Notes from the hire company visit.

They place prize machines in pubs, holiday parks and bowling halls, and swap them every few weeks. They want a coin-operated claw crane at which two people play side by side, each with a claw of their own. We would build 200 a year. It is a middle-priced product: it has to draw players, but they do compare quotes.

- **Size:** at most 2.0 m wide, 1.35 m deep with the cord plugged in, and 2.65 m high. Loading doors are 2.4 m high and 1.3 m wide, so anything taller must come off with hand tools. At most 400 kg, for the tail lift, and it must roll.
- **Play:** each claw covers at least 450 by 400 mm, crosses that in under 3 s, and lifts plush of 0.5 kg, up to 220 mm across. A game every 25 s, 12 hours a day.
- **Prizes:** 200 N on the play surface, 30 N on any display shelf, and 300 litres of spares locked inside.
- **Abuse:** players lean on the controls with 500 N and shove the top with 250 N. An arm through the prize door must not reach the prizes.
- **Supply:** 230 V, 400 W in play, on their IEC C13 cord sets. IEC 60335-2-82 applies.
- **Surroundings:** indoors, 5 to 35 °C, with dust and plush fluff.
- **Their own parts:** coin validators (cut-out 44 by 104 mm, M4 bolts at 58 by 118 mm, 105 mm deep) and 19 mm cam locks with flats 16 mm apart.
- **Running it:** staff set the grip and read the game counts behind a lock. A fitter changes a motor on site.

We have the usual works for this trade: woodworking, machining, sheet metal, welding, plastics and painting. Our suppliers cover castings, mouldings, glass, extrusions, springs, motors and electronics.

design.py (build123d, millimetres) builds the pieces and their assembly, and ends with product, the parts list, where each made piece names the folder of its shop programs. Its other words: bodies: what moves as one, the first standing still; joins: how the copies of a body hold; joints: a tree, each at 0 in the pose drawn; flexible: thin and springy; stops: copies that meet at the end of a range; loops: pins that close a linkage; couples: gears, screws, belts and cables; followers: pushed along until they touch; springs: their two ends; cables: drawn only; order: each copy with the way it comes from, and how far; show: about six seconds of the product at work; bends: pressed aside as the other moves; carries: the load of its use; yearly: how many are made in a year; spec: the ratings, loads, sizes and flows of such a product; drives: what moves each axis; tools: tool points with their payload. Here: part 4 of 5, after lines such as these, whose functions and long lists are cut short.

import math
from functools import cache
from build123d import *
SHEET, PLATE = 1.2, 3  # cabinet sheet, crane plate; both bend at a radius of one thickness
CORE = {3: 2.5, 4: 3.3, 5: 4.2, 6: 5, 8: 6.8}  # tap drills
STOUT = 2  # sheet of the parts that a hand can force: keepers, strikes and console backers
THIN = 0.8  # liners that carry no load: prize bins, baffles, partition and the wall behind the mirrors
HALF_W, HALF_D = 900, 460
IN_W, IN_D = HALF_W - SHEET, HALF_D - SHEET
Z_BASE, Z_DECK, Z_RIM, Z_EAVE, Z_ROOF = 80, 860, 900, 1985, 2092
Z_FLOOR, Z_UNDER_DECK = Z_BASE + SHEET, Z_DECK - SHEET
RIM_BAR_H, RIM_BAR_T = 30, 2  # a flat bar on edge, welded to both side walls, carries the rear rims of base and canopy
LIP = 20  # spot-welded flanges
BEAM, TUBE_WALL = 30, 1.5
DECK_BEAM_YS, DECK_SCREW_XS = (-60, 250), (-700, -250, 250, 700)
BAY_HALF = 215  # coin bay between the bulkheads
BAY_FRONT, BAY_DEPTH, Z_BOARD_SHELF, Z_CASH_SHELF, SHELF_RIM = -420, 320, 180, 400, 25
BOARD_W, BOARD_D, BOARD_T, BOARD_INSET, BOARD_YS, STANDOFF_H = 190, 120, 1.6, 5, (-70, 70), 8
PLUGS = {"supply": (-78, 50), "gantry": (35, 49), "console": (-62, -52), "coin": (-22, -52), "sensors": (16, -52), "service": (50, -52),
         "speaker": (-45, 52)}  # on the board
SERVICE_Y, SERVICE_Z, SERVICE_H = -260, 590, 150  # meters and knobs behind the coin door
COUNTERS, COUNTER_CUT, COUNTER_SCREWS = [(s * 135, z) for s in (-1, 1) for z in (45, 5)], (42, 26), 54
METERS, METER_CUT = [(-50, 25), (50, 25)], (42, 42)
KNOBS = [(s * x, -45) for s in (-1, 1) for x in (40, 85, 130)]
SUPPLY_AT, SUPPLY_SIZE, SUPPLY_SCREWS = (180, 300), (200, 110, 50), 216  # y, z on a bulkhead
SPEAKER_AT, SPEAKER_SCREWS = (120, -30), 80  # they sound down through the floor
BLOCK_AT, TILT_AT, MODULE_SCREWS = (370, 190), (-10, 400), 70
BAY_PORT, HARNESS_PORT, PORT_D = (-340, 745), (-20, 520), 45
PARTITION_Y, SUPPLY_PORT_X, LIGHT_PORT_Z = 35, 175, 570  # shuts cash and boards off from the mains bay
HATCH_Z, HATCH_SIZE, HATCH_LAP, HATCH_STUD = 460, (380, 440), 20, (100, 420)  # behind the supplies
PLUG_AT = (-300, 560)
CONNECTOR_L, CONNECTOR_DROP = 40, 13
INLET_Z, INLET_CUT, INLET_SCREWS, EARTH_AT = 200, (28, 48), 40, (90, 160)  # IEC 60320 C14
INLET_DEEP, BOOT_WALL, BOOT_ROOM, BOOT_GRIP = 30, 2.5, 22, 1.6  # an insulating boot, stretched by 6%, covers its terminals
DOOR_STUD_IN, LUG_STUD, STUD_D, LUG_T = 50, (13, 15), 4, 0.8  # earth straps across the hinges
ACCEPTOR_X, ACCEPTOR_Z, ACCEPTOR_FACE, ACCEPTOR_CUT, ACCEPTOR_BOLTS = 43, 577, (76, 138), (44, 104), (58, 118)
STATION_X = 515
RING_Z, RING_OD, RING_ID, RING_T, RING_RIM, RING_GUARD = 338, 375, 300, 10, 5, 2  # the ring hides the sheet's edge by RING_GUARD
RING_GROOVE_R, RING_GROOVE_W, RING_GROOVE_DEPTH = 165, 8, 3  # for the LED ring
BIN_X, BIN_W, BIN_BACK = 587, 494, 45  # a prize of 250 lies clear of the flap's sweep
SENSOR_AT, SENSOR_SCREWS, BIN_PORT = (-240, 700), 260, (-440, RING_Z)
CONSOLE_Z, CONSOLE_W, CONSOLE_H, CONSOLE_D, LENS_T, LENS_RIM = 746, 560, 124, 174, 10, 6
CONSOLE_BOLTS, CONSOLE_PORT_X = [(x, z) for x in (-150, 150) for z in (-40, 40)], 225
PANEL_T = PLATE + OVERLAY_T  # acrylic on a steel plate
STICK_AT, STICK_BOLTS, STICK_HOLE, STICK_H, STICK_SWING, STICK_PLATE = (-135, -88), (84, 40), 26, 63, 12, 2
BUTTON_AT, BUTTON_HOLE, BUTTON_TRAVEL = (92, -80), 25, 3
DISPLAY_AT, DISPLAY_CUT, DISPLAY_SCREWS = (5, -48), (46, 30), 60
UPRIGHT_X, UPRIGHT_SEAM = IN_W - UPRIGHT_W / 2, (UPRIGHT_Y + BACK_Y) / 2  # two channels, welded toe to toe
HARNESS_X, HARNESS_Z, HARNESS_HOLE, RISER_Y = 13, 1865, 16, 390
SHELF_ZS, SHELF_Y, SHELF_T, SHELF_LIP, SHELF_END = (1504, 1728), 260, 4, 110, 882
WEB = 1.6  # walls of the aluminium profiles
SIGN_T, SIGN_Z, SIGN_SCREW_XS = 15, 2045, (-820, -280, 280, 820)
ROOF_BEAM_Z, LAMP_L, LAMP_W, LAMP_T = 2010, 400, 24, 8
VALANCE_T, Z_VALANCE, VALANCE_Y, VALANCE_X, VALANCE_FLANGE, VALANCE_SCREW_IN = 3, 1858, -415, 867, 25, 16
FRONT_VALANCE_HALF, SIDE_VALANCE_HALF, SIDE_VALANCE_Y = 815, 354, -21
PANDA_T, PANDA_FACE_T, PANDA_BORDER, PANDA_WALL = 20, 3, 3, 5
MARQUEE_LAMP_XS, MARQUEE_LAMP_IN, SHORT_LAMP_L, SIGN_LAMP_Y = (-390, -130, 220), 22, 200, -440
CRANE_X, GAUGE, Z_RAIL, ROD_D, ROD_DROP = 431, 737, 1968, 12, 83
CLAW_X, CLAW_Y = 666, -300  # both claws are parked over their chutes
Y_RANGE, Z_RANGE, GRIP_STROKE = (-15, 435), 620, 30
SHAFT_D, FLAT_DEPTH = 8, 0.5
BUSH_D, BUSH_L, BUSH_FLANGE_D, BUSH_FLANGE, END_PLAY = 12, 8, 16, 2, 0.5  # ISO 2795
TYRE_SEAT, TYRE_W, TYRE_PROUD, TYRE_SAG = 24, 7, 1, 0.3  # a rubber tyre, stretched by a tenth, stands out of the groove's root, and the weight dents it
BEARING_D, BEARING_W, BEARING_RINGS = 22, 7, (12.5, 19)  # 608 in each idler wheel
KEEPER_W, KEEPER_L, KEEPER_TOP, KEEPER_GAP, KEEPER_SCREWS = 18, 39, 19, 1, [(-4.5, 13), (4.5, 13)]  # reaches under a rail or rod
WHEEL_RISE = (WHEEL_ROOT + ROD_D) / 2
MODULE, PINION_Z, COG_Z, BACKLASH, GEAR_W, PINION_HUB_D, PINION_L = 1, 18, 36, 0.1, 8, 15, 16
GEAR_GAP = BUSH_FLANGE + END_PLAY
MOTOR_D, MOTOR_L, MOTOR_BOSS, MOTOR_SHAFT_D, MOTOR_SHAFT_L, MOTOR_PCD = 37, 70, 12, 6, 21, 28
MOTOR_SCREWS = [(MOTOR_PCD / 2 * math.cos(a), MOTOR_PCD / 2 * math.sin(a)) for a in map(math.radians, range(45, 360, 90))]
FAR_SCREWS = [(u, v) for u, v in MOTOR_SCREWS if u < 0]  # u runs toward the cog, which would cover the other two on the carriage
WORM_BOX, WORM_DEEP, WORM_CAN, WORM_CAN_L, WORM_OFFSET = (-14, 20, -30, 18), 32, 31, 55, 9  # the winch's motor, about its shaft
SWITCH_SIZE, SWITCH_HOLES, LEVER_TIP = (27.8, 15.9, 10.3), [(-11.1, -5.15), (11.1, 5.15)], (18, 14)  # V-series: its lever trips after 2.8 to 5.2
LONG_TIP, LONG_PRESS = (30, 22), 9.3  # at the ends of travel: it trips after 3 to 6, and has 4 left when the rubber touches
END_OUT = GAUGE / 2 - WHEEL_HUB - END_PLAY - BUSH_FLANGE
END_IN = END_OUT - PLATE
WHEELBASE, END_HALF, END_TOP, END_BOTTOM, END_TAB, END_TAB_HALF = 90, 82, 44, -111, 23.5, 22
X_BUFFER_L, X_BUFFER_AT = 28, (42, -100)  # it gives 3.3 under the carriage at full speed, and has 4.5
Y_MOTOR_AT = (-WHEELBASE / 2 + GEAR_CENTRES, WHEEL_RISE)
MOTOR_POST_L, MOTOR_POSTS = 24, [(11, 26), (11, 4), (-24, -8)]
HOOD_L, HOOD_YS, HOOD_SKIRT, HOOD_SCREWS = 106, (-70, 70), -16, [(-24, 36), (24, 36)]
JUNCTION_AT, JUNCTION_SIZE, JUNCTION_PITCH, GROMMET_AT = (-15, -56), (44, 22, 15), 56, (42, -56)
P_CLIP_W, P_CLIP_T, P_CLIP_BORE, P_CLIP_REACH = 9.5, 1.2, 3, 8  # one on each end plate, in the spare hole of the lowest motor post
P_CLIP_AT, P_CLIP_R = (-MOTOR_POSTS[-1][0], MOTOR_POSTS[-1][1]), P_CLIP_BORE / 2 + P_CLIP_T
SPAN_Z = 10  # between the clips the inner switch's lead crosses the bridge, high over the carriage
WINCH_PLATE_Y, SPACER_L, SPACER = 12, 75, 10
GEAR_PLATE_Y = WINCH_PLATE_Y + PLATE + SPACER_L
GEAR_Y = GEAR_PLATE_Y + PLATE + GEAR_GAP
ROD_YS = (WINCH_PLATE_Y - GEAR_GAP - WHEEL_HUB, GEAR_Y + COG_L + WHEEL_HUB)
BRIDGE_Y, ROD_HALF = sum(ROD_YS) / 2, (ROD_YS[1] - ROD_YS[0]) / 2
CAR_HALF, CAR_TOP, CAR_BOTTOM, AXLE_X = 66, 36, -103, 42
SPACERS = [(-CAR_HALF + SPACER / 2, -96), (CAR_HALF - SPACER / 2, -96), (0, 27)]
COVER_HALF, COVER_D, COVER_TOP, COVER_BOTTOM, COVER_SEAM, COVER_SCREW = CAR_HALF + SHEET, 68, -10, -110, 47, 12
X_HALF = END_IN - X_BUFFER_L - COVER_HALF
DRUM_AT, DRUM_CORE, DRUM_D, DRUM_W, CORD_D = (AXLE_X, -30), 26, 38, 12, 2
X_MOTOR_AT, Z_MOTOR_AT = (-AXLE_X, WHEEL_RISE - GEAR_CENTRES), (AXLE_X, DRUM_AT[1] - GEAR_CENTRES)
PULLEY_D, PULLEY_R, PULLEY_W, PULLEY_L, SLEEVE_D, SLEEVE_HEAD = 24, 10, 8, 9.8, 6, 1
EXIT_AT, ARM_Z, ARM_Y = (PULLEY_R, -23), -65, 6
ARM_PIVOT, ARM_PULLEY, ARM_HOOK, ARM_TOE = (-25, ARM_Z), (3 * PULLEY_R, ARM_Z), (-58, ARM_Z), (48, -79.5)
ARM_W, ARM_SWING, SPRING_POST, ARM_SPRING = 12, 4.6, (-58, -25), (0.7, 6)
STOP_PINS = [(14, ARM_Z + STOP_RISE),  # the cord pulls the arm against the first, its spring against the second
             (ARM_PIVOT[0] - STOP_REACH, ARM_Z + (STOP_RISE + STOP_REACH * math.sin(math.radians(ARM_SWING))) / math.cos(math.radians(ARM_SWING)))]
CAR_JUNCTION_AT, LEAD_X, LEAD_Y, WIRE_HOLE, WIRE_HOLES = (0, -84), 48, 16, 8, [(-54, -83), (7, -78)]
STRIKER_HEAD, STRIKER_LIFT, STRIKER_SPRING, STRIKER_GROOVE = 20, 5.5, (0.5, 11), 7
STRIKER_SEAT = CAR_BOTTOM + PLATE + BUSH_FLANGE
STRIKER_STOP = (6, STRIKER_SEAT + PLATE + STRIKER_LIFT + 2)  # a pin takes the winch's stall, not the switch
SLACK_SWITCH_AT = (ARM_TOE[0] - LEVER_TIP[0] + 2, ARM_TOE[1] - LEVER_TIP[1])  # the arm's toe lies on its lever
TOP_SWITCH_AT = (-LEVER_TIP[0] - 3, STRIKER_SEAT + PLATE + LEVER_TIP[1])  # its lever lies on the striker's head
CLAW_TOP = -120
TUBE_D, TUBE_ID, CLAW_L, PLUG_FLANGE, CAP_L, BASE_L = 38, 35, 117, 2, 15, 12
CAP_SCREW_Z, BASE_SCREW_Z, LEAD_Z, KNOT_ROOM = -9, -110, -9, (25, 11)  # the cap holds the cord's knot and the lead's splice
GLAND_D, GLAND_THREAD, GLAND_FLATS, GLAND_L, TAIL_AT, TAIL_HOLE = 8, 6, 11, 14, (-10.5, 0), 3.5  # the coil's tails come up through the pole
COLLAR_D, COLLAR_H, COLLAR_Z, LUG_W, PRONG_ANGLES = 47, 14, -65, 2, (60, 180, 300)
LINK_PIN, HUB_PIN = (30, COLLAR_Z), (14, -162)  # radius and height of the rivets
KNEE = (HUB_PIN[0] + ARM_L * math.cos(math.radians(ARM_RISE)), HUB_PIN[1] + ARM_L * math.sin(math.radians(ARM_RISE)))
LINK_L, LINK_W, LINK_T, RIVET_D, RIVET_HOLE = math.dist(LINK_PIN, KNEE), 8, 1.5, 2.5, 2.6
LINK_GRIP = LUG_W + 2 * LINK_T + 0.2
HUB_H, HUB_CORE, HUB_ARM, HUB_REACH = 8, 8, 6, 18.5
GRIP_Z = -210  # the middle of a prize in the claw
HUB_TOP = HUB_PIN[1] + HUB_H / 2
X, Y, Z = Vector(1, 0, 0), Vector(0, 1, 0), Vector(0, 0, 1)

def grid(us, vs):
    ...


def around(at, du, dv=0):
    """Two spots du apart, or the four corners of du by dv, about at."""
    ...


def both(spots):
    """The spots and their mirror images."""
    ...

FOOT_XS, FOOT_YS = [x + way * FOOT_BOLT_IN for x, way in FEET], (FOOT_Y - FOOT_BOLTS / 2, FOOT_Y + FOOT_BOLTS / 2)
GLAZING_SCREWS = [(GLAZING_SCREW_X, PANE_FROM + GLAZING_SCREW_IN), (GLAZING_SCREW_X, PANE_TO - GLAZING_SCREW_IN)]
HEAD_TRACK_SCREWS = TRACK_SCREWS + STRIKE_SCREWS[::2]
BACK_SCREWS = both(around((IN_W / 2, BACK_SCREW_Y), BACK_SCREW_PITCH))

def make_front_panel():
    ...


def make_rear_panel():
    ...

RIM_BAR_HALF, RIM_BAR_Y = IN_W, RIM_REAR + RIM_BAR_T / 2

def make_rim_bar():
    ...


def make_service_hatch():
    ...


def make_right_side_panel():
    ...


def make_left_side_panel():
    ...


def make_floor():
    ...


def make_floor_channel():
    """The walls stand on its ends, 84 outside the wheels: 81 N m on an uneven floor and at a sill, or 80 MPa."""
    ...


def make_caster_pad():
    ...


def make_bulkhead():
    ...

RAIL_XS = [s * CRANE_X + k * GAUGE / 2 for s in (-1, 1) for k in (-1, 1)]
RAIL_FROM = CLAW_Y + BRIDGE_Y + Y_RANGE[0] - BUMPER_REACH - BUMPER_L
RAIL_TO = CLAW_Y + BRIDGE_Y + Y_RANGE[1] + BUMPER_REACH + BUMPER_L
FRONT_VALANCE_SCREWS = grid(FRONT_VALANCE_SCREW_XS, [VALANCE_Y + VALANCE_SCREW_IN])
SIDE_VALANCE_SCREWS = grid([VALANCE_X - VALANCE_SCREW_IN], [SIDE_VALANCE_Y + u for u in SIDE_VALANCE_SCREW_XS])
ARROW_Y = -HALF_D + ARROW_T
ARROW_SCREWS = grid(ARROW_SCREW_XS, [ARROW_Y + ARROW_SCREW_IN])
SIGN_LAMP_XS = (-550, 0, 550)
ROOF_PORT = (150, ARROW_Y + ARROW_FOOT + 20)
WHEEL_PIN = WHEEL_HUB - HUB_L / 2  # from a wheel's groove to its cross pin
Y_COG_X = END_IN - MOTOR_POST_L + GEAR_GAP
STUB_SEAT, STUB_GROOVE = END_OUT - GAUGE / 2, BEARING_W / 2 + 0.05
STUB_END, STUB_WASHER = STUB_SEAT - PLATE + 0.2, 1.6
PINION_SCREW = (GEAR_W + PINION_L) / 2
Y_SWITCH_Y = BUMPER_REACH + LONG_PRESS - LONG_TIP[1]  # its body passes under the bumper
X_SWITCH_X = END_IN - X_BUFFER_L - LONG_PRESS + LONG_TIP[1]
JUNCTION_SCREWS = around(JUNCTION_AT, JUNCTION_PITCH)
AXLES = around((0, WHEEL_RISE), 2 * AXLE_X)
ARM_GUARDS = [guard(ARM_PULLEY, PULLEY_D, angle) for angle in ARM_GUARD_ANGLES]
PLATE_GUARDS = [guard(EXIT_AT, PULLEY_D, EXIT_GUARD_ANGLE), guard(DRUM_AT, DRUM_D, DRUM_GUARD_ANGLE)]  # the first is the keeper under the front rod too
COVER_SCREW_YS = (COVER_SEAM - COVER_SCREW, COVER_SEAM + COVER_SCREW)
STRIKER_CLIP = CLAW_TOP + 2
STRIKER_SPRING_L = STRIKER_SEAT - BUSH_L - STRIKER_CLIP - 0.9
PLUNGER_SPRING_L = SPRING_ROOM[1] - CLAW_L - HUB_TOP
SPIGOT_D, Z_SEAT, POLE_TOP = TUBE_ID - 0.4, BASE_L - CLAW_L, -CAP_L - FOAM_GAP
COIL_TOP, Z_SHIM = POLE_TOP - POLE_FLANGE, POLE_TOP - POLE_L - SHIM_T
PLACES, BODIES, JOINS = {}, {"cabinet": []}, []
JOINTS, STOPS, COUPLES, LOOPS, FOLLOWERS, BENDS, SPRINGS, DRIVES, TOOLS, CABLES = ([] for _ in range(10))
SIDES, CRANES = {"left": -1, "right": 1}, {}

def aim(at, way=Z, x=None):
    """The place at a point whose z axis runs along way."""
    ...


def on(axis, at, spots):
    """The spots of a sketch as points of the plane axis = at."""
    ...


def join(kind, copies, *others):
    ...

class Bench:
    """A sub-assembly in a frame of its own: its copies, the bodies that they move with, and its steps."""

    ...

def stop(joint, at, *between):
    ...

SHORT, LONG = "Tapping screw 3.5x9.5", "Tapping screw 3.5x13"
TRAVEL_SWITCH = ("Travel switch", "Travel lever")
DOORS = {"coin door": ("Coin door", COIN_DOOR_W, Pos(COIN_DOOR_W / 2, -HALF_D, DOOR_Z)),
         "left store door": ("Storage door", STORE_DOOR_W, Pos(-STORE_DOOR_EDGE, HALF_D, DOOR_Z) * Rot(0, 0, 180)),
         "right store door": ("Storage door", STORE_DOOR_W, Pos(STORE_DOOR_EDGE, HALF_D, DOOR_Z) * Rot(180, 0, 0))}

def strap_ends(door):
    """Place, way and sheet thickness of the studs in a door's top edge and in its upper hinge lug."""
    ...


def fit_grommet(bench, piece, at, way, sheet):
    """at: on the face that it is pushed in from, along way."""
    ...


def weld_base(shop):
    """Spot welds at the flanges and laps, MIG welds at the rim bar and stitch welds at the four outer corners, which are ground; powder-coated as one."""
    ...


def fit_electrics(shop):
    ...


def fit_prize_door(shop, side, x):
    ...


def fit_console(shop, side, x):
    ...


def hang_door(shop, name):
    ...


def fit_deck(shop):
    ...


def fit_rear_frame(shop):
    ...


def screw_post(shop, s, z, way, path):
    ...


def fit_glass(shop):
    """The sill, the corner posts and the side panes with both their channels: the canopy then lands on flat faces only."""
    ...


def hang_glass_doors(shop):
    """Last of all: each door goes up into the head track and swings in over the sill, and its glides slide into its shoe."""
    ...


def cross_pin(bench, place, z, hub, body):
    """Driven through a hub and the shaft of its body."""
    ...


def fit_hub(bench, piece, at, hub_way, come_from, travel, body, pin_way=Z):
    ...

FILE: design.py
def fit_wheel(bench, at, hub_way, body):
    """Its tyre, a rubber band, is first stretched open over a cone and the flange. Gives wheel and tyre."""
    place = aim(at, hub_way, Z)
    shod = Bench(f"wheel {len(PLACES.get('Wheel', [])) + 1}", bench.frame * place, body)
    wheel, tyre = shod.put("Wheel"), shod.put("Tyre", Pos(0, 0, -TYRE_W / 2))
    shod.steps[-1]["in_place"] = "opened"
    join("press", tyre, wheel)
    bench.take(shod, -hub_way, 30)
    cross_pin(bench, place, WHEEL_PIN, wheel, body)
    return wheel, tyre


def fit_keeper(bench, at, way, come_from):
    place = aim(at, Z, way.cross(Z))
    bench.put("Keeper", place, come_from, 40)
    bench.screws("Screw M3x5", [(place * Pos(p)).position for p in on("y", STOUT, KEEPER_SCREWS)], way)


def fit_motor(bench, name, at, way, cog_way, flat, piece="Gearmotor", screws=MOTOR_SCREWS):
    """A gearmotor behind a plate, with its pinion in front; name is the body of its shaft."""
    case, spindle = aim(at, way, cog_way), aim(at, way, flat)
    motor = bench.unit([(piece, case), (f"{piece} shaft", spindle, name)], -way, 40)
    bench.screws("Screw M3x8", [(case * Pos(p)).position for p in on("z", PLATE, screws)], way)
    place = spindle * Pos(0, 0, PLATE + GEAR_GAP)
    pinion = bench.put("Pinion", place, way, 30, name)
    screw = place * aim((MOTOR_SHAFT_D / 2 - FLAT_DEPTH + 5, 0, PINION_SCREW), X)  # on the shaft's flat; like every screw of the cranes, it has a locking patch
    bench.put("Set screw M3x5", screw, screw.z_axis.direction, 15, name)
    bench.joint(name, "hinge", bench.body, at, way, **({"holds_by": motor} if piece == "Winch motor" else {}))
    return motor, pinion


def gear_up(motor, shaft_name, pinion, cog):
    COUPLES.append({"follows": motor, "drive": shaft_name, "ratio": -COG_Z / PINION_Z, "between": [pinion, cog]})


def fit_switch(bench, at, lever_side, way, head_way, pieces=("Limit switch", "Switch lever")):
    """Its lever runs along way, on the side given; the screws' heads lie toward head_way."""
    place = aim(at, way.cross(lever_side), way)
    switch, lever = bench.unit([(piece, place) for piece in pieces], head_way, 30)
    bench.screws("Screw M3x14", [(place * Pos(u, v)).position + head_way * SWITCH_SIZE[2] / 2 for u, v in SWITCH_HOLES], head_way)
    return switch, lever


def fit_bushes(bench, plate, points, way):
    join("press", bench.several("Bush", [aim(at, way) for at in points], way, 20), plate)


def build_claw(side, frame):
    name, plunger = f"{side} claw", f"{side} plunger"
    claw = Bench(name, frame, name)
    base = claw.put("Claw base")
    core = claw.put("Plunger", way=Z, travel=70, body=plunger)
    coil_spring = claw.put("Plunger spring", Pos(0, 0, HUB_TOP), -Z, 50)
    hub = claw.put("Claw hub", Pos(0, 0, HUB_PIN[1]), -Z, 20, plunger)
    claw.screws("Screw M5x16", [(0, 0, HUB_TOP - HUB_H)], -Z, plunger)
    claw.put("Claw tube", way=Z, travel=70)
    claw.put("Claw collar", Pos(0, 0, COLLAR_Z), Z, 90)
    claw.put("Set screw M3x5", aim((TUBE_D / 2 + 5, 0, COLLAR_Z), X), X, 15)
    claw.put("Coil spacer", way=Z, travel=120)
    claw.put("Flux ring", way=Z, travel=120)
    coil = claw.put("Coil", way=Z, travel=120)
    pole = Bench(f"{side} pole", frame, name)
    pole_piece, shim = pole.put("Pole piece"), pole.put("Pole shim", Pos(0, 0, Z_SHIM), -Z, 10)
    join("glue", [shim, pole.put("Foam washer", Pos(0, 0, POLE_TOP), Z, 10)], pole_piece)
    claw.take(pole, Z, 40)
    cap = claw.put("Claw cap", way=Z, travel=30)
    claw.put("Lead gland", aim((-TUBE_D / 2, 0, LEAD_Z), -X, Y), -X, 20)
    for s in (-1, 1):
        claw.screws("Screw M3x6", on("y", s * TUBE_D / 2, grid([0], (CAP_SCREW_Z, BASE_SCREW_Z))), s * Y)
    for k, angle in enumerate(PRONG_ANGLES, 1):
        claw.frame, prong, link = frame * Rot(0, 0, angle), f"{side} prong {k}", f"{side} link {k}"
        pins = on("y", 0, (LINK_PIN, KNEE, HUB_PIN))
        claw.put("Prong", way=X, travel=40, body=prong)
        claw.put("Rivet 2.5x6", aim(Vector(pins[2]) + Y * HUB_ARM / 2, Y), Y, 15, plunger)
        for s in (-1, 1):
            claw.put("Claw link", aim(Vector(pins[0]) + Y * s * (LINK_GRIP - LINK_T) / 2, Y, Vector(pins[1]) - Vector(pins[0])), s * Y, 15, link)
        claw.several("Rivet 2.5x5.2", [aim(Vector(at) + Y * LINK_GRIP / 2, Y) for at in pins[:2]], Y, 15, link)
        claw.joint(prong, "hinge", plunger, pins[2], Y)
        claw.joint(link, "hinge", name, pins[0], Y)
        LOOPS.append({"between": [link, prong], "at": claw.point(pins[1]), "axis": claw.way(Y)})
    claw.frame = frame
    claw.joint(f"{side} grip", "slide", name, (0, 0, Z_SEAT), Z, (0, GRIP_STROKE), plunger)
    stop(f"{side} grip", 0, core, base)
    stop(f"{side} grip", GRIP_STROKE, core, shim)
    SPRINGS.append({"copy": coil_spring, "from": [name, claw.point((0, 0, HUB_TOP + PLUNGER_SPRING_L))], "to": [plunger, claw.point((0, 0, HUB_TOP))]})
    DRIVES.append({"joint": f"{side} grip", "by": [coil, core], "rated": 9, "peak": 22, "speed": 100})
    TOOLS.append({"on": hub, "at": claw.point((0, 0, GRIP_Z)), "payload_kg": 0.5})
    return claw, cap


def build_winch(side, frame, cap):
    """The carriage's front plate with the cord's pulleys, the slack arm, the striker and their switches."""
    car, arm, striker = f"{side} carriage", f"{side} slack arm", f"{side} striker"
    winch = Bench(f"{side} winch", frame, car)
    plate = winch.put("Winch plate")
    fit_bushes(winch, plate, on("y", WINCH_PLATE_Y, AXLES + [DRUM_AT]), -Y)
    guide = winch.put("Bush", Pos(0, 0, CAR_BOTTOM + PLATE), Z, 20)
    stop_pins = winch.several("Stop pin", [aim(at, -Y) for at in on("y", WINCH_PLATE_Y + PLATE, STOP_PINS)], -Y, 20)
    post = winch.put("Anchor pin 4x19", aim((SPRING_POST[0], WINCH_PLATE_Y + PLATE, SPRING_POST[1]), -Y), -Y, 20)
    guards = winch.several("Guard pin", [aim(at, -Y) for at in on("y", WINCH_PLATE_Y + PLATE, PLATE_GUARDS)], -Y, 30)
    join("press", [guide, *stop_pins, post, *guards], plate)
    join("snap", winch.several("Small grommet", [aim(at, Y) for at in on("y", WINCH_PLATE_Y, WIRE_HOLES)], -Y, 20), plate)
    sleeve = winch.put("Striker", way=Z, travel=40, body=striker)
    striker_spring = winch.put("Striker spring", Pos(0, 0, STRIKER_SEAT - BUSH_L - STRIKER_SPRING_L), -Z, 30)
    winch.put("Clip 7", aim((0, 0, STRIKER_CLIP), Z, Y), -Y, 20, striker)
    top_stop = winch.put("Stop pin", aim(on("y", WINCH_PLATE_Y + PLATE, [STRIKER_STOP])[0], -Y), -Y, 20)
    join("press", top_stop, plate)
    switch_y = WINCH_PLATE_Y - SWITCH_SIZE[2] / 2
    _, top_lever = fit_switch(winch, on("y", switch_y, [TOP_SWITCH_AT])[0], -Z, X, -Y)
    _, slack_lever = fit_switch(winch, on("y", switch_y, [SLACK_SWITCH_AT])[0], Z, X, -Y)

    def pivot(at, sleeve_piece, seat, length, screw, body):
        winch.put(sleeve_piece, aim((at[0], seat, at[1]), -Y), -Y, 30, body)
        winch.screws(screw, [(at[0], seat - length - 0.2 - SLEEVE_HEAD, at[1])], -Y, body)

    winch.put("Spacer 3", aim((ARM_PIVOT[0], WINCH_PLATE_Y, ARM_Z), -Y), -Y, 30)
    lever = winch.put("Slack arm", way=-Y, travel=30, body=arm)
    pivot(ARM_PIVOT, "Arm sleeve", ARM_Y + PLATE, PLATE, "Screw M3x12", car)
    join("press", winch.put("Anchor pin 4x13", aim((ARM_HOOK[0], ARM_Y + PLATE, ARM_Z), -Y), -Y, 20, arm), lever)
    join("press", winch.several("Stop pin", [aim(at, -Y) for at in on("y", ARM_Y + PLATE, ARM_GUARDS)], -Y, 20, arm), lever)
    winch.put("Spacer 6", aim((EXIT_AT[0], WINCH_PLATE_Y, EXIT_AT[1]), -Y), -Y, 30)
    for name, at, screw, body in ((f"{side} exit pulley", EXIT_AT, "Screw M3x20", car), (f"{side} arm pulley", ARM_PULLEY, "Screw M3x14", arm)):
        winch.put("Pulley", aim((at[0], 0.1, at[1]), Y), -Y, 30, name)
        pivot(at, "Pulley sleeve", ARM_Y, PULLEY_L, screw, body)
        winch.joint(name, "hinge", body, (at[0], 0, at[1]), Y)
    arm_spring = winch.put("Arm spring", Pos(ARM_HOOK[0], 0, ARM_Z + 2), -X, 20)
    winch.joint(arm, "hinge", car, (ARM_PIVOT[0], ARM_Y, ARM_Z), Y, (0, ARM_SWING), holds_by="load")
    stop(arm, 0, lever, stop_pins[0])
    stop(arm, ARM_SWING, lever, stop_pins[1])
    winch.joint(striker, "slide", car, (0, 0, STRIKER_SEAT), Z, (0, STRIKER_LIFT))
    stop(striker, 0, sleeve, guide)
    stop(striker, STRIKER_LIFT, sleeve, top_stop)
    FOLLOWERS.append({"joint": striker, "between": [sleeve, cap], "toward": -1})
    BENDS.extend([[top_lever, sleeve], [slack_lever, lever]])
    SPRINGS.append({"copy": arm_spring, "from": [car, winch.point((ARM_HOOK[0], 0, SPRING_POST[1] - 2))], "to": [arm, winch.point((ARM_HOOK[0], 0, ARM_Z + 2))]})
    SPRINGS.append({"copy": striker_spring, "from": [car, winch.point((0, 0, STRIKER_SEAT - BUSH_L))],
                    "to": [striker, winch.point((0, 0, STRIKER_SEAT - BUSH_L - STRIKER_SPRING_L))]})
    return winch


def build_carriage(side, frame, cap, rods):
    name, drum = f"{side} carriage", f"{side} drum"
    car = Bench(name, frame, name)
    plate, back = car.put("Gear plate"), GEAR_PLATE_Y + PLATE
    fit_bushes(car, plate, on("y", back, AXLES + [DRUM_AT]), Y)
    x_motor, x_pinion = fit_motor(car, f"{side} x motor", on("y", GEAR_PLATE_Y, [X_MOTOR_AT])[0], Y, Z, -X, screws=FAR_SCREWS)
    z_motor, z_pinion = fit_motor(car, f"{side} z motor", on("y", GEAR_PLATE_Y, [Z_MOTOR_AT])[0], Y, Z, X, "Winch motor", FAR_SCREWS)
    car.put("Junction block", aim(on("y", GEAR_PLATE_Y, [CAR_JUNCTION_AT])[0], -Y, X), -Y, 100)
    car.screws("Screw M3x6", on("y", GEAR_PLATE_Y - 2, around(CAR_JUNCTION_AT, JUNCTION_PITCH)), -Y)
    fit_keeper(car, (0, back, 0), Y, Y)
    car.several("Carriage spacer", [Pos(x, 0, z) for x, z in SPACERS], -Y, 90)
    car.screws("Screw M4x10", on("y", back, SPACERS), Y)
    car.take(build_winch(side, frame, cap), -Y, 30)
    car.screws("Screw M4x10", on("y", WINCH_PLATE_Y, SPACERS), -Y)
    for (x, z), axle, rod in zip(AXLES, (f"{side} drive axle", f"{side} idle axle"), rods):
        car.put("Axle", aim((x, 0, z), Y, Z), Y, 160, axle)
        if x < 0:
            gear_up(f"{side} x motor", axle, x_pinion, fit_hub(car, "Cog", (x, GEAR_Y, z), Y, Y, 50, axle))
        else:
            car.put("Axle sleeve", aim((x, GEAR_Y, z), Y), Y, 50, axle)
        _, tyre = fit_wheel(car, (x, ROD_YS[0], z), Y, axle)
        fit_wheel(car, (x, ROD_YS[1], z), -Y, axle)
        car.joint(axle, "hinge", name, (x, 0, z), Y)
        COUPLES.append({"follows": axle, "drive": f"{side} x", "between": [tyre, rods[0]], "friction": True})
    x, z = DRUM_AT
    car.put("Drum shaft", aim((x, 0, z), Y, X), Y, 140, drum)
    gear_up(f"{side} z motor", drum, z_pinion, fit_hub(car, "Cog", (x, GEAR_Y, z), Y, Y, 30, drum, X))
    spool = fit_hub(car, "Drum", (x, 0, z), Y, -Y, 40, drum, X)
    covers = [car.put("Carriage cover", Pos(0, COVER_SEAM, 0) * Rot(0, 0, turn), way, 90) for turn, way in ((0, -Y), (180, Y))]
    for cover, at in zip(covers, ((-LEAD_X, COVER_SEAM - LEAD_Y), (SIDES[side] * LEAD_X, COVER_SEAM + LEAD_Y))):
        fit_grommet(car, "Sheet grommet", (*at, COVER_BOTTOM), Z, cover)
    for s in (-1, 1):
        car.screws("Screw M4x8", on("x", s * COVER_HALF, grid(COVER_SCREW_YS, [SPACERS[0][1]])), s * X)
    feed = math.radians((DRUM_CORE + CORD_D) / 2)  # mm of cord a degree
    car.joint(drum, "hinge", name, (x, 0, z), Y, (-STRIKER_LIFT / feed, Z_RANGE / feed))
    # the claw also swings and twists on its cord
    car.joint(f"{side} z", "cord", name, (0, 0, EXIT_AT[1]), -Z, (-STRIKER_LIFT, Z_RANGE), f"{side} claw")
    COUPLES.append({"follows": f"{side} z", "drive": drum, "ratio": feed, "drum": spool})
    # motor and gears give 18 N, and 45 stalled; the tyres pass 0.8 of the 17 N on the driven axle, against 1.5 N of drag, and then slip, which spares the gears
    DRIVES.append({"joint": f"{side} x", "by": x_motor, "rated": 13, "peak": 14, "speed": 220})
    DRIVES.append({"joint": drum, "by": z_motor, "rated": 0.35, "peak": 0.9, "speed": 900})
    return car, covers


def build_end(side, frame, rail, idler_y, label):
    """An end plate of the bridge with the drive shaft's bush, its idler wheel, buffer, traverse switch and cable clip."""
    end, idler = Bench(f"{side} {label} end", frame, f"{side} bridge"), f"{side} {label} idler"
    plate = end.put("End plate")
    fit_bushes(end, plate, [(END_OUT, -idler_y, WHEEL_RISE)], X)
    at = (GAUGE / 2, idler_y, WHEEL_RISE)
    place = aim(at, X, Z)
    stub = end.put("Stub axle", place, X, 30)
    end.put("Stub washer", aim((END_IN, *at[1:]), -X), -X, 20)
    end.screws("Screw M6x12", [(END_IN - STUB_WASHER, *at[1:])], -X)
    roller = Bench(idler, frame * place, idler)
    wheel, seat = roller.put("Idler wheel"), Pos(0, 0, -BEARING_W / 2)
    inner_ring, outer_ring = roller.unit([("Bearing inner ring", seat, end.body), ("Bearing outer ring", seat)], Z, 20)
    end.take(roller, X, 30)
    join("press", outer_ring, wheel)
    join("press", inner_ring, stub)
    end.put("Clip 7", aim((GAUGE / 2 + STUB_GROOVE + 0.025, *at[1:]), X, -Z), X, 20)
    end.joint(idler, "hinge", end.body, at, X)
    COUPLES.append({"follows": idler, "drive": f"{side} y", "between": [wheel, rail], "friction": True})
    _, lever = fit_switch(end, (X_SWITCH_X, 0, END_BOTTOM + PLATE + SWITCH_SIZE[2] / 2), -X, Y, Z, TRAVEL_SWITCH)
    buffer = end.put("Buffer", aim((END_IN, *X_BUFFER_AT), -X), -X, 40)
    end.screws("Nyloc nut M4", [(END_OUT, *X_BUFFER_AT)], X)
    k = math.copysign(1, idler_y)
    clip_at = Vector(END_IN, k * P_CLIP_AT[0], P_CLIP_AT[1])
    end.put("Cable clip", aim(clip_at, -X, k * Y), -X, 20)
    end.screws("Screw M3x6", [clip_at - 2 * P_CLIP_T * X], -X)
    return end, wheel, lever, buffer


def build_crane(side, s):
    """Both cranes are of the same pieces, with motor and harness outboard, and with the drive shaft in front, where the claw hangs."""
    crane = Bench(f"{side} crane")
    rail_y = (RAIL_FROM + RAIL_TO) / 2
    xs = [s * (CRANE_X + k * GAUGE / 2) for k in (1, -1)]
    rails = crane.several("Rail", [aim((x, rail_y, Z_RAIL), Y) for x in xs], Z, 20)
    bumpers = {k: crane.several("Rail bumper", [aim((x, y, Z_RAIL), -k * Y) for x in xs], k * Y, 60) for k, y in ((-1, RAIL_FROM), (1, RAIL_TO))}
    for k, rail in enumerate(rails):
        join("press", [bumpers[-1][k], bumpers[1][k]], rail)

    name, shaft_name = f"{side} bridge", f"{side} drive shaft"
    frame = Pos(s * CRANE_X, CLAW_Y + BRIDGE_Y, Z_RAIL) * Rot(0, 0, 90 * (1 - s))
    bridge = Bench(name, frame, name)
    outer, idler_wheel, outer_lever, outer_buffer = build_end(side, frame, rails[0], s * WHEELBASE / 2, "outer")
    bridge.take(outer)
    for k in (-1, 1):
        _, lever = fit_switch(bridge, (END_OUT + SWITCH_SIZE[2] / 2, k * Y_SWITCH_Y, -LONG_TIP[0]), k * Y, Z, X, TRAVEL_SWITCH)
        BENDS.append([lever, bumpers[k * s][0]])
    fit_grommet(bridge, "Plate grommet", (END_OUT, *GROMMET_AT), -X, outer.steps[0]["put"][0])
    bridge.put("Junction block", aim((END_OUT, *JUNCTION_AT), X, Y), X, 40)
    bridge.screws("Screw M3x6", on("x", END_OUT + 2, JUNCTION_SCREWS), X)
    y, posts = -s * WHEELBASE / 2, [(s * u, v) for u, v in MOTOR_POSTS]
    bridge.put("Drive shaft", aim((0, y, WHEEL_RISE), X, Z), -X, 60, shaft_name)
    cog = fit_hub(bridge, "Cog", (Y_COG_X, y, WHEEL_RISE), X, -X, 740, shaft_name)
    drive_wheel, tyre = fit_wheel(bridge, (GAUGE / 2, y, WHEEL_RISE), -X, shaft_name)
    drive, face = Bench(f"{side} bridge drive", frame, name), END_IN - MOTOR_POST_L
    drive.put("Motor plate", Pos(face, 0, 0) if s > 0 else Pos(face - PLATE, 0, 0) * Rot(0, 0, 180))
    motor, pinion = fit_motor(drive, f"{side} y motor", (face - PLATE, s * Y_MOTOR_AT[0], Y_MOTOR_AT[1]), X, -s * Y, Z)
    bridge.several("Motor post", [aim(at, X) for at in on("x", face, posts)], -X, 40)
    bridge.take(drive, -X, 60)
    bridge.screws("Screw M3x30", on("x", face - PLATE, posts), -X)
    bridge.put("Motor hood", way=Z, travel=80)
    bridge.screws("Screw M3x5", on("x", END_OUT + SHEET, HOOD_SCREWS), X)
    rod_spots = [(-s * ROD_HALF, -ROD_DROP), (s * ROD_HALF, -ROD_DROP)]
    rods = bridge.several("Bridge rod", [aim(at, X) for at in on("x", 0, rod_spots)], -X, 60)
    bridge.screws("Screw M6x12", on("x", END_OUT, rod_spots), X)

    car_frame = Pos(s * CLAW_X, CLAW_Y, Z_RAIL - ROD_DROP)
    claw, cap = build_claw(side, car_frame * Pos(0, 0, CLAW_TOP))
    car, covers = build_carriage(side, car_frame, cap, rods)
    bridge.take(car, -X, 720)
    inner, _, inner_lever, inner_buffer = build_end(side, frame * Rot(0, 0, 180), rails[1], -s * WHEELBASE / 2, "inner")
    bridge.take(inner, -X, 60)
    bridge.screws("Screw M6x12", on("x", -END_OUT, rod_spots), -X)
    fit_wheel(bridge, (-GAUGE / 2, y, WHEEL_RISE), X, shaft_name)
    crane.take(bridge, [30 * Z, 700 * Y])
    crane.frame, crane.body = frame, name
    for k in (-1, 1):
        fit_keeper(crane, (k * END_OUT, 0, 0), k * X, [-30 * Z, 60 * k * X])
    crane.frame, crane.body = Location(), "cabinet"
    crane.take(claw, -Z, 40)

    bridge.joint(shaft_name, "hinge", name, (0, y, WHEEL_RISE), X)
    COUPLES.append({"follows": shaft_name, "drive": f"{side} y", "between": [tyre, rails[0]], "friction": True})
    gear_up(f"{side} y motor", shaft_name, pinion, cog)
    # the tyres pass 0.8 of the 44 N on the drive shaft, against 2 N of drag
    DRIVES.append({"joint": f"{side} y", "by": motor, "rated": 18, "peak": 35, "speed": 220})
    crane.joint(f"{side} y", "slide", "cabinet", frame.position, Y, Y_RANGE, name)
    for k, limit, wheel in zip((-1, 1), Y_RANGE, (drive_wheel, idler_wheel)):
        stop(f"{side} y", limit, wheel, bumpers[k][0])
    parked = s * (CLAW_X - CRANE_X)
    crane.joint(f"{side} x", "slide", name, car_frame.position, X, (-X_HALF - parked, X_HALF - parked), car.name)
    stop(f"{side} x", s * X_HALF - parked, covers[s > 0], outer_buffer)
    stop(f"{side} x", -s * X_HALF - parked, covers[s < 0], inner_buffer)
    BENDS.extend([lever, cover] for lever in (outer_lever, inner_lever) for cover in covers)
    CRANES[side] = bridge, car, claw
    return crane


SHOWCASE_LAMPS = grid((-CRANE_X, CRANE_X), (-200, 0, 200))

def fit_canopy(shop):
    canopy = Bench("canopy")
    roof = canopy.put("Roof")
    for y, way in ((RAIL_FROM - PLATE, -1), (RAIL_TO, 1)):
        beam = canopy.put("Cross beam", Pos(0, y + PLATE / 2 + way * (PLATE + BEAM) / 2, ROOF_BEAM_Z), way * Y, 200)
        join("weld", beam, roof)
        join("weld", canopy.several("Rail hanger", [Pos(x, y, Z_RAIL) for x in RAIL_XS], -Z, 80), beam)
    front = canopy.put("Canopy front", way=-Y, travel=100)
    end = Bench("canopy rear")
    rear = end.put("Canopy rear")
    rim_bar = end.put("Rim bar", Pos(0, RIM_BAR_Y, Z_EAVE + SHEET + RIM_BAR_H / 2), -Y, 20)
    join("weld", rim_bar, rear)
    join("weld", end.several("Nut bar", [Pos(x, 0, Z_EAVE + SHEET) for x in FOOT_XS], Z, 120), rear)
    canopy.take(end, Y, 150)
    join("weld", [front, rear, rim_bar], roof)
    fit_grommet(canopy, "Sheet grommet", (*ROOF_PORT, Z_ROOF), -Z, roof)
    fit_grommet(canopy, "Port grommet", (0, RISER_Y, Z_EAVE), Z, rear)
    canopy.put("Sign", Pos(0, -HALF_D, 0), -Y, 30)
    canopy.screws("Screw M4x10", on("y", -IN_D, grid(SIGN_SCREW_XS, [SIGN_Z])), Y)
    join("glue", canopy.several("Lamp", [Pos(x, SIGN_LAMP_Y, Z_EAVE + SHEET) for x in SIGN_LAMP_XS], [50 * Z, 200 * Y, -100 * Z], 0), front)
    join("glue", canopy.several("Lamp", [aim((x, y, Z_ROOF - SHEET), -Z, X) for x, y in SHOWCASE_LAMPS], -Z, 150), roof)
    for side, s in SIDES.items():
        canopy.take(build_crane(side, s), -Z, 120)
    canopy.screws("Screw M6x12", on("y", RAIL_FROM - PLATE, grid(RAIL_XS, [Z_RAIL])), -Y)
    canopy.screws("Screw M6x12", on("y", RAIL_TO + PLATE, grid(RAIL_XS, [Z_RAIL])), Y)
    canopy.put("Head track", Pos(0, 0, Z_EAVE), -Y, 100)
    canopy.screws(SHORT, on("z", Z_EAVE - WEB, HEAD_TRACK_SCREWS), -Z)
    canopy.put("Front valance", Pos(0, VALANCE_Y, Z_EAVE), [-30 * Z, -100 * Y])
    canopy.screws(SHORT, on("z", Z_EAVE - VALANCE_T, FRONT_VALANCE_SCREWS), -Z)
    for s in SIDES.values():
        canopy.put("Side valance", Pos(s * VALANCE_X, SIDE_VALANCE_Y, Z_EAVE) * Rot(0, 0, s * 90), s * X, 80)
    canopy.screws(SHORT, on("z", Z_EAVE - VALANCE_T, both(SIDE_VALANCE_SCREWS)), -Z)
    shop.take(canopy, Z, 600)
    for s in SIDES.values():  # reached through the open front
        def this_side(z, spots):
            return on("z", z, [(x, y) for x, y in spots if x * s > 0])

        out = [-150 * s * X, -800 * Y]
        shop.screws("Screw M6x12", this_side(Z_EAVE - PLATE, grid(FOOT_XS, FOOT_YS)), -Z, path=[-100 * Z, -200 * Y, -500 * Z, *out])
        shop.screws(SHORT, this_side(Z_EAVE - WEB, both(GLAZING_SCREWS)), -Z, path=[-600 * Z, *out])
        screw_post(shop, s, Z_EAVE + SHEET, Z, [60 * Z, 500 * Y, out[0], -650 * Z, out[1]])
    shop.screws(SHORT, on("z", Z_EAVE - THIN, BACK_SCREWS), -Z)

    marquee = Bench("marquee")
    back = marquee.put("Marquee back")
    face = marquee.put("Marquee face", Pos(0, ARROW_Y, 0), -Y, 20)
    rim = marquee.put("Panda rim", Pos(0, -HALF_D, 0), -Y, 20)
    join("glue", face, back, rim)
    join("glue", marquee.put("Panda face", Pos(0, -HALF_D - PANDA_T, 0), -Y, 20), rim)
    join("glue", marquee.several("Short lamp", [Pos(x, ARROW_Y + MARQUEE_LAMP_IN, Z_ROOF + SHEET) for x in MARQUEE_LAMP_XS], Z, 200), back)
    shop.take(marquee, Z, 40)
    shop.screws(SHORT, on("z", Z_ROOF + SHEET, ARROW_SCREWS), Z)


SHOP = Bench("machine")
weld_base(SHOP)
fit_electrics(SHOP)
for station, sign in SIDES.items():
    fit_prize_door(SHOP, station, sign * STATION_X)
    fit_console(SHOP, station, sign * STATION_X)
for door_name in DOORS:
    hang_door(SHOP, door_name)
fit_deck(SHOP)
fit_rear_frame(SHOP)
fit_glass(SHOP)
fit_canopy(SHOP)
hang_glass_doors(SHOP)


# ================================================================ cables

GREY, BLACK_LEAD, EARTH = "#8b8e92 plastic", "black rubber", "green and yellow plastic"
SAG_Y, SAG_Z, LOOP_Z, LEAD_SAG = 30, 1640, -430, -150  # the lowest points of the loops; the carriage's hangs 40 deeper, to reach the far end


def run(bench, d, corners):
    """Points and directions along straight legs, with bends of four diameters where the legs have room."""
    corners = [Vector(c) for c in corners]
    legs = [b - a for a, b in zip(corners, corners[1:])]
    points = [(corners[0], legs[0])]
    for k, (before, after) in enumerate(zip(legs, legs[1:])):
        room = min(before.length / (2 if k else 1.05), after.length / (2 if k < len(legs) - 2 else 1.05))
        reach = min(4 * d * math.tan(math.radians(before.get_angle(after)) / 2), room - 0.05)
        points += [(corners[k + 1] - before.normalized() * reach, before), (corners[k + 1] + after.normalized() * reach, after)]
    return [[bench.body, bench.point(at), bench.way(way.normalized())] for at, way in points + [(corners[-1], legs[-1])]]


def cable(d, finish, *stretches):
    """A stretch is a bench and its corners; between two stretches the cable hangs free."""
    CABLES.append({"d": d, "finish": finish, "through": [point for bench, corners in stretches for point in run(bench, d, corners)]})


def lead(bench, d, finish, *corners):
    cable(d, finish, (bench, corners))


def wire_crane(side, s):
    bridge, car, claw = CRANES[side]
    block_x, (block_y, block_z), (hole_y, hole_z) = END_OUT + JUNCTION_SIZE[2] / 2, JUNCTION_AT, GROMMET_AT
    under, inside, tabs = block_z - JUNCTION_SIZE[1] / 2, END_IN - 14, SWITCH_SIZE[0] / 2 + 6

    def inward(lane):
        """From the junction block's face through the end plate."""
        return [(x, y, hole_z + lane) for x, y in ((END_OUT + JUNCTION_SIZE[2], block_y + 12), (END_OUT + 30, block_y + 12), (END_OUT + 30, hole_y), (inside, hole_y))]

    motor_end, switch_z = END_IN - MOTOR_POST_L - PLATE - MOTOR_L, END_BOTTOM + PLATE + SWITCH_SIZE[2] / 2
    motor_at = (s * Y_MOTOR_AT[0], Y_MOTOR_AT[1])
    lead(bridge, 3, BLACK_LEAD, *inward(3.5), (inside, hole_y, -26), (motor_end - 20, hole_y, -26), (motor_end - 20, *motor_at), (motor_end, *motor_at))
    lead(bridge, 3, BLACK_LEAD, *inward(-3.5), (inside, -tabs - 14, hole_z - 3.5), (inside, -tabs - 14, switch_z), (inside, -tabs, switch_z))
    clip_x, clip_y, below = END_IN - P_CLIP_R, s * (P_CLIP_AT[0] + P_CLIP_REACH), 2 * P_CLIP_AT[1] - SPAN_Z
    span = [(clip_x, clip_y, below), (clip_x, clip_y, SPAN_Z), (-clip_x, clip_y, SPAN_Z), (-clip_x, clip_y, below)]
    lead(bridge, 3, BLACK_LEAD, *inward(0), *span, (-inside, tabs + 14, -70), (-inside, tabs + 14, switch_z), (-inside, tabs, switch_z))
    for k in (-1, 1):
        x, y, top = END_OUT + SWITCH_SIZE[2] / 2, k * (Y_SWITCH_Y + 3), -LONG_TIP[0] - tabs
        lead(bridge, 3, BLACK_LEAD, (x + 6, block_y + 18 * k, under), (x + 6, block_y + 18 * k, under - 10), (x + 4, y, under - 10), (x, y, top))

    face, low, slot_y = GEAR_PLATE_Y - JUNCTION_SIZE[2], CAR_JUNCTION_AT[1], COVER_SEAM + LEAD_Y
    cable(7, GREY, (bridge, [(block_x, block_y, under), (block_x, block_y, under - 40)]), (bridge, [(block_x - 34, block_y, LOOP_Z), (block_x - 40, block_y, LOOP_Z)]),
          (car, [(s * LEAD_X, slot_y, COVER_BOTTOM - 30), (s * LEAD_X, slot_y, low), (s * 15, face, low)]))
    tag_y = GEAR_PLATE_Y - MOTOR_L + 1.5
    (x, z), clear_y = X_MOTOR_AT, GEAR_PLATE_Y - WORM_DEEP - 12
    lead(car, 3, BLACK_LEAD, (-12, face, low + 7), (-12, clear_y, low + 7), (-12, clear_y, z), (-12, tag_y, z), (x + 13, tag_y, z))
    x, y, z = Z_MOTOR_AT[0] + WORM_BOX[2] - WORM_CAN_L - 3, GEAR_PLATE_Y - WORM_DEEP / 2, Z_MOTOR_AT[1] + WORM_OFFSET - 10
    lead(car, 3, BLACK_LEAD, (-JUNCTION_SIZE[0] / 2, face + 5, low + 8), (x - 14, face + 5, low + 8), (x - 14, y, z), (x, y, z))
    (top_x, top_z), (slack_x, slack_z), tab_y, bow_y = *WIRE_HOLES, WINCH_PLATE_Y - SWITCH_SIZE[2] / 2 - 2, -8
    tab_x, slack_tab, tab_z = TOP_SWITCH_AT[0] - tabs + 3, SLACK_SWITCH_AT[0] - tabs + 3, SLACK_SWITCH_AT[1] - 2.5
    lead(car, 3, BLACK_LEAD, (-8, face, top_z), (-8, 30, top_z), (top_x, 30, top_z), (top_x, bow_y, top_z), (tab_x, bow_y, top_z), (tab_x, tab_y, top_z))
    lead(car, 3, BLACK_LEAD, (slack_x, face, slack_z), (slack_x, bow_y, slack_z), (slack_tab, bow_y, tab_z), (slack_tab, tab_y, tab_z))
    lead_y = COVER_SEAM - LEAD_Y
    cable(5, "#dcdcd8 plastic", (car, [(0, face, low - 5), (0, lead_y, low - 5), (-LEAD_X, lead_y, low - 5), (-LEAD_X, lead_y, COVER_BOTTOM - 10)]),
          (claw, [(-2 * TUBE_D - 3, lead_y, LEAD_SAG), (-2 * TUBE_D + 3, lead_y, LEAD_SAG)]),
          (claw, [(-TUBE_D - 14, lead_y, LEAD_Z - 67), (-TUBE_D - 14, lead_y, LEAD_Z), (-TUBE_D - 14, 0, LEAD_Z), (-KNOT_ROOM[0] / 2, 0, LEAD_Z)]))
    for x, y in grid(TAIL_AT[:1], (-0.8, 0.8)):
        lead(claw, 1.5, BLACK_LEAD, (-KNOT_ROOM[0] / 2, y, LEAD_Z), (x, y, LEAD_Z - 1), (x, y, COIL_TOP))

    # the cord: off the drum, under the slack arm's pulley, over the exit pulley, through the striker to a knot in the cap
    r, (arm_x, arm_z), (exit_x, exit_z) = PULLEY_R, ARM_PULLEY, EXIT_AT
    turns = [((DRUM_AT[0] + (DRUM_CORE + CORD_D) / 2, DRUM_AT[1]), -Z), ((arm_x + r, arm_z), -Z), ((arm_x, arm_z - r), -X), ((arm_x - r, arm_z), Z),
             ((exit_x + r, exit_z), Z), ((exit_x, exit_z + r), -X), ((0, exit_z), -Z)]
    CABLES.append({"d": CORD_D, "finish": "white cord", "through": [[car.body, car.point((x, 0, z)), car.way(way)] for (x, z), way in turns]
                   + [[claw.body, claw.point((0, 0, KNOT_ROOM[1] - CAP_L)), claw.way(-Z)]]})
    return bridge, [(block_x, block_y + 12, under - 40), (block_x, block_y + 12, under)]


def wire_station(shop, side, s, board_y):
    lane_z, riser_y = 300, BAY_FRONT + BAY_DEPTH + 40

    def board(plug, lane, x):
        """Up from a plug, and back to the room behind the shelves."""
        u, v = PLUGS[plug][0] + lane, BAY_FRONT + BAY_DEPTH / 2 + board_y + PLUGS[plug][1]
        return [(u, v, Z_BOARD_SHELF + STANDOFF_H + BOARD_T), (u, v, lane_z + lane), (x, riser_y, lane_z + lane)]

    def port(lane, x):
        """Up behind the shelves, and out through the bulkhead."""
        y, z = BAY_PORT[0] + lane, BAY_PORT[1] + lane
        return [(s * (110 + lane), riser_y, z), (s * (110 + lane), y, z), (x, y, z)]

    wall, (supply_y, supply_z) = s * (BAY_HALF - 12), SUPPLY_AT
    lead(shop, 6, BLACK_LEAD, *board("supply", 0, s * SUPPLY_PORT_X), (s * SUPPLY_PORT_X, supply_y - SUPPLY_SIZE[0] / 2, lane_z))
    x, gap_x = s * (UPRIGHT_X - HARNESS_X), s * (BAY_HALF + 50)
    (port_y, port_z), beam = HARNESS_PORT, (DECK_BEAM_YS[1], Z_UNDER_DECK - BEAM - 5)  # tied under the rear cross beam
    cable(9, GREY, (shop, [*board("gantry", 0, s * 60)[:2], (s * 60, port_y, lane_z), (s * 60, *HARNESS_PORT), (gap_x, *HARNESS_PORT), (gap_x, beam[0], beam[1] - 100),
                           (gap_x, *beam), (x, *beam), (x, RISER_Y, beam[1]), (x, RISER_Y, HARNESS_Z), (x, SHELF_Y - 10, HARNESS_Z)]),
          (shop, [(x, SAG_Y + 10, SAG_Z), (x, SAG_Y - 10, SAG_Z)]), wire_crane(side, s))
    port_x, top = s * (STATION_X - CONSOLE_PORT_X), CONSOLE_Z + CONSOLE_H / 2
    for lane, (u, v), z in ((-6, STICK_AT, top - 34), (0, DISPLAY_AT, top - 8), (6, BUTTON_AT, top + PANEL_T - 45)):
        at, low = (s * STATION_X + u, v - HALF_D), BAY_PORT[1] + lane
        lead(shop, 4, BLACK_LEAD, *board("console", lane, s * (110 + lane)), *port(lane, port_x), (port_x, at[1], low), (*at, low), (*at, z))
    x = s * (BIN_X - BIN_W / 2 - 10)
    lead(shop, 3, BLACK_LEAD, *board("sensors", 0, s * 122), *port(12, x), (x, SENSOR_AT[0], BAY_PORT[1] + 12), (x, SENSOR_AT[0], SENSOR_AT[1] + 14))
    far, end, behind = s * (BIN_X + BIN_W / 2 + 10), SENSOR_AT[0] + SENSOR_SCREWS / 2 + 7, BIN_BACK + LIP + 10
    lead(shop, 3, BLACK_LEAD, *on("z", SENSOR_AT[1], [(x, end), (x, behind), (far, behind), (far, end)]))
    lead(shop, 3, BLACK_LEAD, *board("sensors", 6, wall), (wall, TILT_AT[0], lane_z + 6), (wall, TILT_AT[0], TILT_AT[1] - 35))
    x, y = s * SPEAKER_AT[0], SPEAKER_AT[1]
    lead(shop, 3, BLACK_LEAD, *board("speaker", 0, x + 20 * s), (x, y, lane_z - 20), (x, y, Z_FLOOR + 40))
    service = [(at, deep) for spots, deep in ((COUNTERS, 45), (METERS, 25), (KNOBS, SHEET + 10)) for at in spots if at[0] * s > 0]
    for k, ((x, z), deep) in enumerate(service):
        lead(shop, 3, BLACK_LEAD, *board("service", 4 * k - 10, x), (x, riser_y, SERVICE_Z + z), (x, SERVICE_Y + deep, SERVICE_Z + z))
    (u, v, z), x, gap = board("coin", 0, 0)[0], BAY_HALF - 22 + 4 * s, BAY_FRONT - 8
    door = Bench("coin door", body="coin door")
    cable(4, BLACK_LEAD, (shop, [(u, v, z), (u, v, lane_z), (x, v, lane_z), (x, gap, lane_z), (x, gap, Z_CASH_SHELF + 30)]),
          (door, [(110, gap, ACCEPTOR_Z + 70 + 4 * s), (s * ACCEPTOR_X, gap, ACCEPTOR_Z + 70 + 4 * s), (s * ACCEPTOR_X, gap, ACCEPTOR_Z + 51.5)]))

    # the lights of console and prize door, from the light controller
    x, z = 11 - BAY_HALF, BLOCK_AT[1] + 22

    def start(lane):
        """Up from the controller, and forward through the partition."""
        y, high = BLOCK_AT[0] + 6 * s, LIGHT_PORT_Z + lane
        return [(x, y, z), (x, y, high), (5 * s, PARTITION_Y + 60, high), (5 * s, port_y + 12, high)]

    lamp = (s * (STATION_X - SHORT_LAMP_L / 2), 34 - CONSOLE_D - HALF_D, CONSOLE_Z - CONSOLE_H / 2 + SHEET + LAMP_T / 2)
    lead(shop, 3, BLACK_LEAD, *start(5), (s * 98, riser_y, LIGHT_PORT_Z + 5), *port(-12, port_x), (port_x, lamp[1], BAY_PORT[1] - 12), (port_x, *lamp[1:]), lamp)
    ring_x, y = s * (STATION_X - RING_GROOVE_R), port_y - 12
    lead(shop, 3, BLACK_LEAD, *start(-5), (s * 100, y, port_z), (gap_x, y, port_z), (gap_x, y, RING_Z), (gap_x, *BIN_PORT), (ring_x, *BIN_PORT), (ring_x, -HALF_D - 1, RING_Z))


def wire_mains_and_lights(shop):
    wall, face, (block_y, block_z), end = BAY_HALF - 12, BAY_HALF - 24, BLOCK_AT, SUPPLY_AT[0] + SUPPLY_SIZE[0] / 2
    lead(shop, 7, BLACK_LEAD, (PLUG_AT[0] + 20, PLUG_AT[1], 18), (-60, PLUG_AT[1], 18), (0, PLUG_AT[1], 80), (0, PLUG_AT[1], INLET_Z - CONNECTOR_DROP),
         (0, HALF_D + CONNECTOR_L, INLET_Z - CONNECTOR_DROP))
    lead(shop, 7, BLACK_LEAD, (0, HALF_D - INLET_DEEP, block_z + 5), (0, block_y, block_z + 5), (face, block_y, block_z + 5))
    lead(shop, 3, EARTH, (face, block_y + 18, block_z - 8), (EARTH_AT[0], block_y + 18, EARTH_AT[1] + 11), (EARTH_AT[0], IN_D - 1, EARTH_AT[1] + 11))
    z = SUPPLY_AT[1] + 25
    lead(shop, 7, BLACK_LEAD, (wall, block_y, block_z + 15), (wall, block_y, z), (wall, end, z))
    lead(shop, 7, BLACK_LEAD, (face, block_y - 18, block_z - 8), (-120, block_y - 18, block_z - 8), (-120, block_y - 40, z), (-wall, block_y - 40, z), (-wall, end, z))
    lead(shop, 5, BLACK_LEAD, (-wall, end, z - 50), (-wall, block_y - 18, z - 50), (-wall, block_y - 18, block_z + 22))
    lead(shop, 5, BLACK_LEAD, (wall, end, z - 50), (wall, end + 35, z - 50), (-160, end + 35, z - 50), (-160, block_y - 18, block_z + 10), (22 - BAY_HALF, block_y - 18, block_z + 10))

    # earth straps: a slack loop from lug to lug across each hinge, and one to the hatch
    for name, (_, _, frame) in DOORS.items():
        leaf, fixed = Bench(name, frame, name), Bench(name, frame)
        on_door, on_lug = (at + way * (t + LUG_T) - 11 * X for at, way, t in strap_ends(leaf))
        down = Vector(leaf.way(-Z))
        cable(3, EARTH, (leaf, [on_door, on_door + 35 * down + Vector(-15, 25)]), (fixed, [on_lug + Vector(-30, 45), on_lug]))
    x, y, z = HATCH_STUD[0] - 11, HALF_D - LUG_T, HATCH_STUD[1]
    lead(shop, 3, EARTH, (x, y, z), (x - 40, y - 30, z + 90), (x + 50, y - 40, z + 90), (x + 50, block_y + 24, block_z + 8), (face, block_y + 24, block_z + 8))

    ceiling, inner = Z_ROOF - SHEET - LAMP_T / 2, CRANE_X - LAMP_L / 2
    ys = sorted({y for _, y in SHOWCASE_LAMPS}, reverse=True)
    for s in SIDES.values():
        lead(shop, 4, BLACK_LEAD, (22 - BAY_HALF, RISER_Y, block_z + 6 * s), (5 * s, RISER_Y, block_z + 6 * s), (5 * s, RISER_Y, ceiling), (5 * s, ys[0], ceiling), (s * inner, ys[0], ceiling))
        for a, b in zip(ys, ys[1:]):
            lead(shop, 3, BLACK_LEAD, (s * inner, a - 6, ceiling), (s * (inner - 25), a - 6, ceiling), (s * (inner - 25), b + 6, ceiling), (s * inner, b + 6, ceiling))
    sign_z, top_z, top_y, y = Z_EAVE + SHEET + LAMP_T / 2, Z_ROOF + SHEET + LAMP_T / 2, ARROW_Y + MARQUEE_LAMP_IN, ys[-1] - 6
    x = SIGN_LAMP_XS[0] - LAMP_L / 2
    lead(shop, 3, BLACK_LEAD, (-inner, y, ceiling), (25 - inner, y, ceiling), (25 - inner, SIGN_LAMP_Y, ceiling), (x - 25, SIGN_LAMP_Y, ceiling), (x - 25, SIGN_LAMP_Y, sign_z), (x, SIGN_LAMP_Y, sign_z))
    x = MARQUEE_LAMP_XS[-1] + SHORT_LAMP_L / 2
    lead(shop, 3, BLACK_LEAD, (inner, y, ceiling), (ROOF_PORT[0], y, ceiling), (ROOF_PORT[0], y - 60, ceiling - 20), (*ROOF_PORT, ceiling - 20), (*ROOF_PORT, top_z + 12),
         (x + 30, ROOF_PORT[1], top_z + 12), (x + 30, top_y, top_z), (x, top_y, top_z))
    for xs, half, y, z in ((SIGN_LAMP_XS, LAMP_L / 2, SIGN_LAMP_Y, sign_z), (MARQUEE_LAMP_XS, SHORT_LAMP_L / 2, top_y, top_z)):
        for a, b in zip(xs, xs[1:]):
            lead(shop, 3, BLACK_LEAD, (a + half, y, z), (b - half, y, z))


for (station, sign), board_place in zip(SIDES.items(), BOARD_YS):
    wire_station(SHOP, station, sign, board_place)
wire_mains_and_lights(SHOP)


# ================================================================ materials, finishes and bought units

STEEL, MILD, GALVANISED, STAINLESS = "steel DC01", "mild steel S235", "galvanised steel DX51D", "stainless steel 304"
TURNING, SPRING, BRASS = "free-cutting steel 11SMnPb30", "spring steel", "brass C360"
ALUMINIUM, PROFILE, ACETAL, ACRYLIC = "aluminium 6061-T6", "aluminium 6063-T6", "acetal (POM)", "acrylic"
WHITE, ZINC, CHROME, RUBBER = "#e6e4e0 paint", "zinc steel", "chrome", "black rubber"
OPAL, FROSTED, NATURAL, VIOLET, BLACK = "#f6faff plastic", "#d3dfea plastic", "white plastic", "#7d48bd plastic", "black plastic"
GEARMOTOR = "brushed DC geared motor 37 mm, 48 V 10 W, 15:1, 300 rpm"
WORM_MOTOR = "brushed DC worm geared motor, self-locking, 48 V 20 W, 20:1, 300 rpm"
SWITCH = "V-series lever microswitch 12 V 5 A"
LONG_SWITCH = "V-series microswitch 12 V 5 A with a long leaf lever"
CASTER = "swivel caster 60 mm with brake, 100 kg"
CAM_LOCK = "cam lock 19 mm with detent"
FLAP_HINGE = "cranked butt hinge 84 mm"
JOYSTICK = "arcade joystick, spring-centred, with four microswitches"
BUTTON = "lit arcade push button 12 V, spring return"


def made(folder, material, finish):
    return {"folder": folder, "material": material, "finish": finish}


def thread(male, d, start, end, pitch=None):
    return {"male": male, "d": d, "pitch": pitch or round(d - CORE[d], 2), "from": start, "to": end}


def bought(name, finish=None, material=None, grams=None, *threads):
    entry = {"bought": name, "finish": finish, "material": material, "grams": grams, "threads": list(threads)}
    return {key: value for key, value in entry.items() if value}


MOTOR_THREADS = [thread(False, 3, (u, v, 0), (u, v, -6)) for u, v in MOTOR_SCREWS]
SENSOR_THREADS = [thread(False, 3, (u, v, 0), (u, v, 9)) for u, v in around((0, 0), SENSOR_SCREWS)]


if __name__ == "__main__":
    assembly = Compound(children=[
        *[at * make_front_panel() for at in PLACES["Front panel"]],  # Front panel
        *[at * make_rear_panel() for at in PLACES["Rear panel"]],  # Rear panel
        *[at * make_rim_bar() for at in PLACES["Rim bar"]],  # Rim bar
        *[at * make_service_hatch() for at in PLACES["Service hatch"]],  # Service hatch
        *[at * make_left_side_panel() for at in PLACES["Left side panel"]],  # Left side panel
        *[at * make_right_side_panel() for at in PLACES["Right side panel"]],  # Right side panel
        *[at * make_floor() for at in PLACES["Floor"]],  # Floor
        *[at * make_floor_channel() for at in PLACES["Floor channel"]],  # Floor channel
        *[at * make_caster_pad() for at in PLACES["Caster pad"]],  # Caster pad
        *[at * make_bulkhead() for at in PLACES["Bulkhead"]],  # Bulkhead
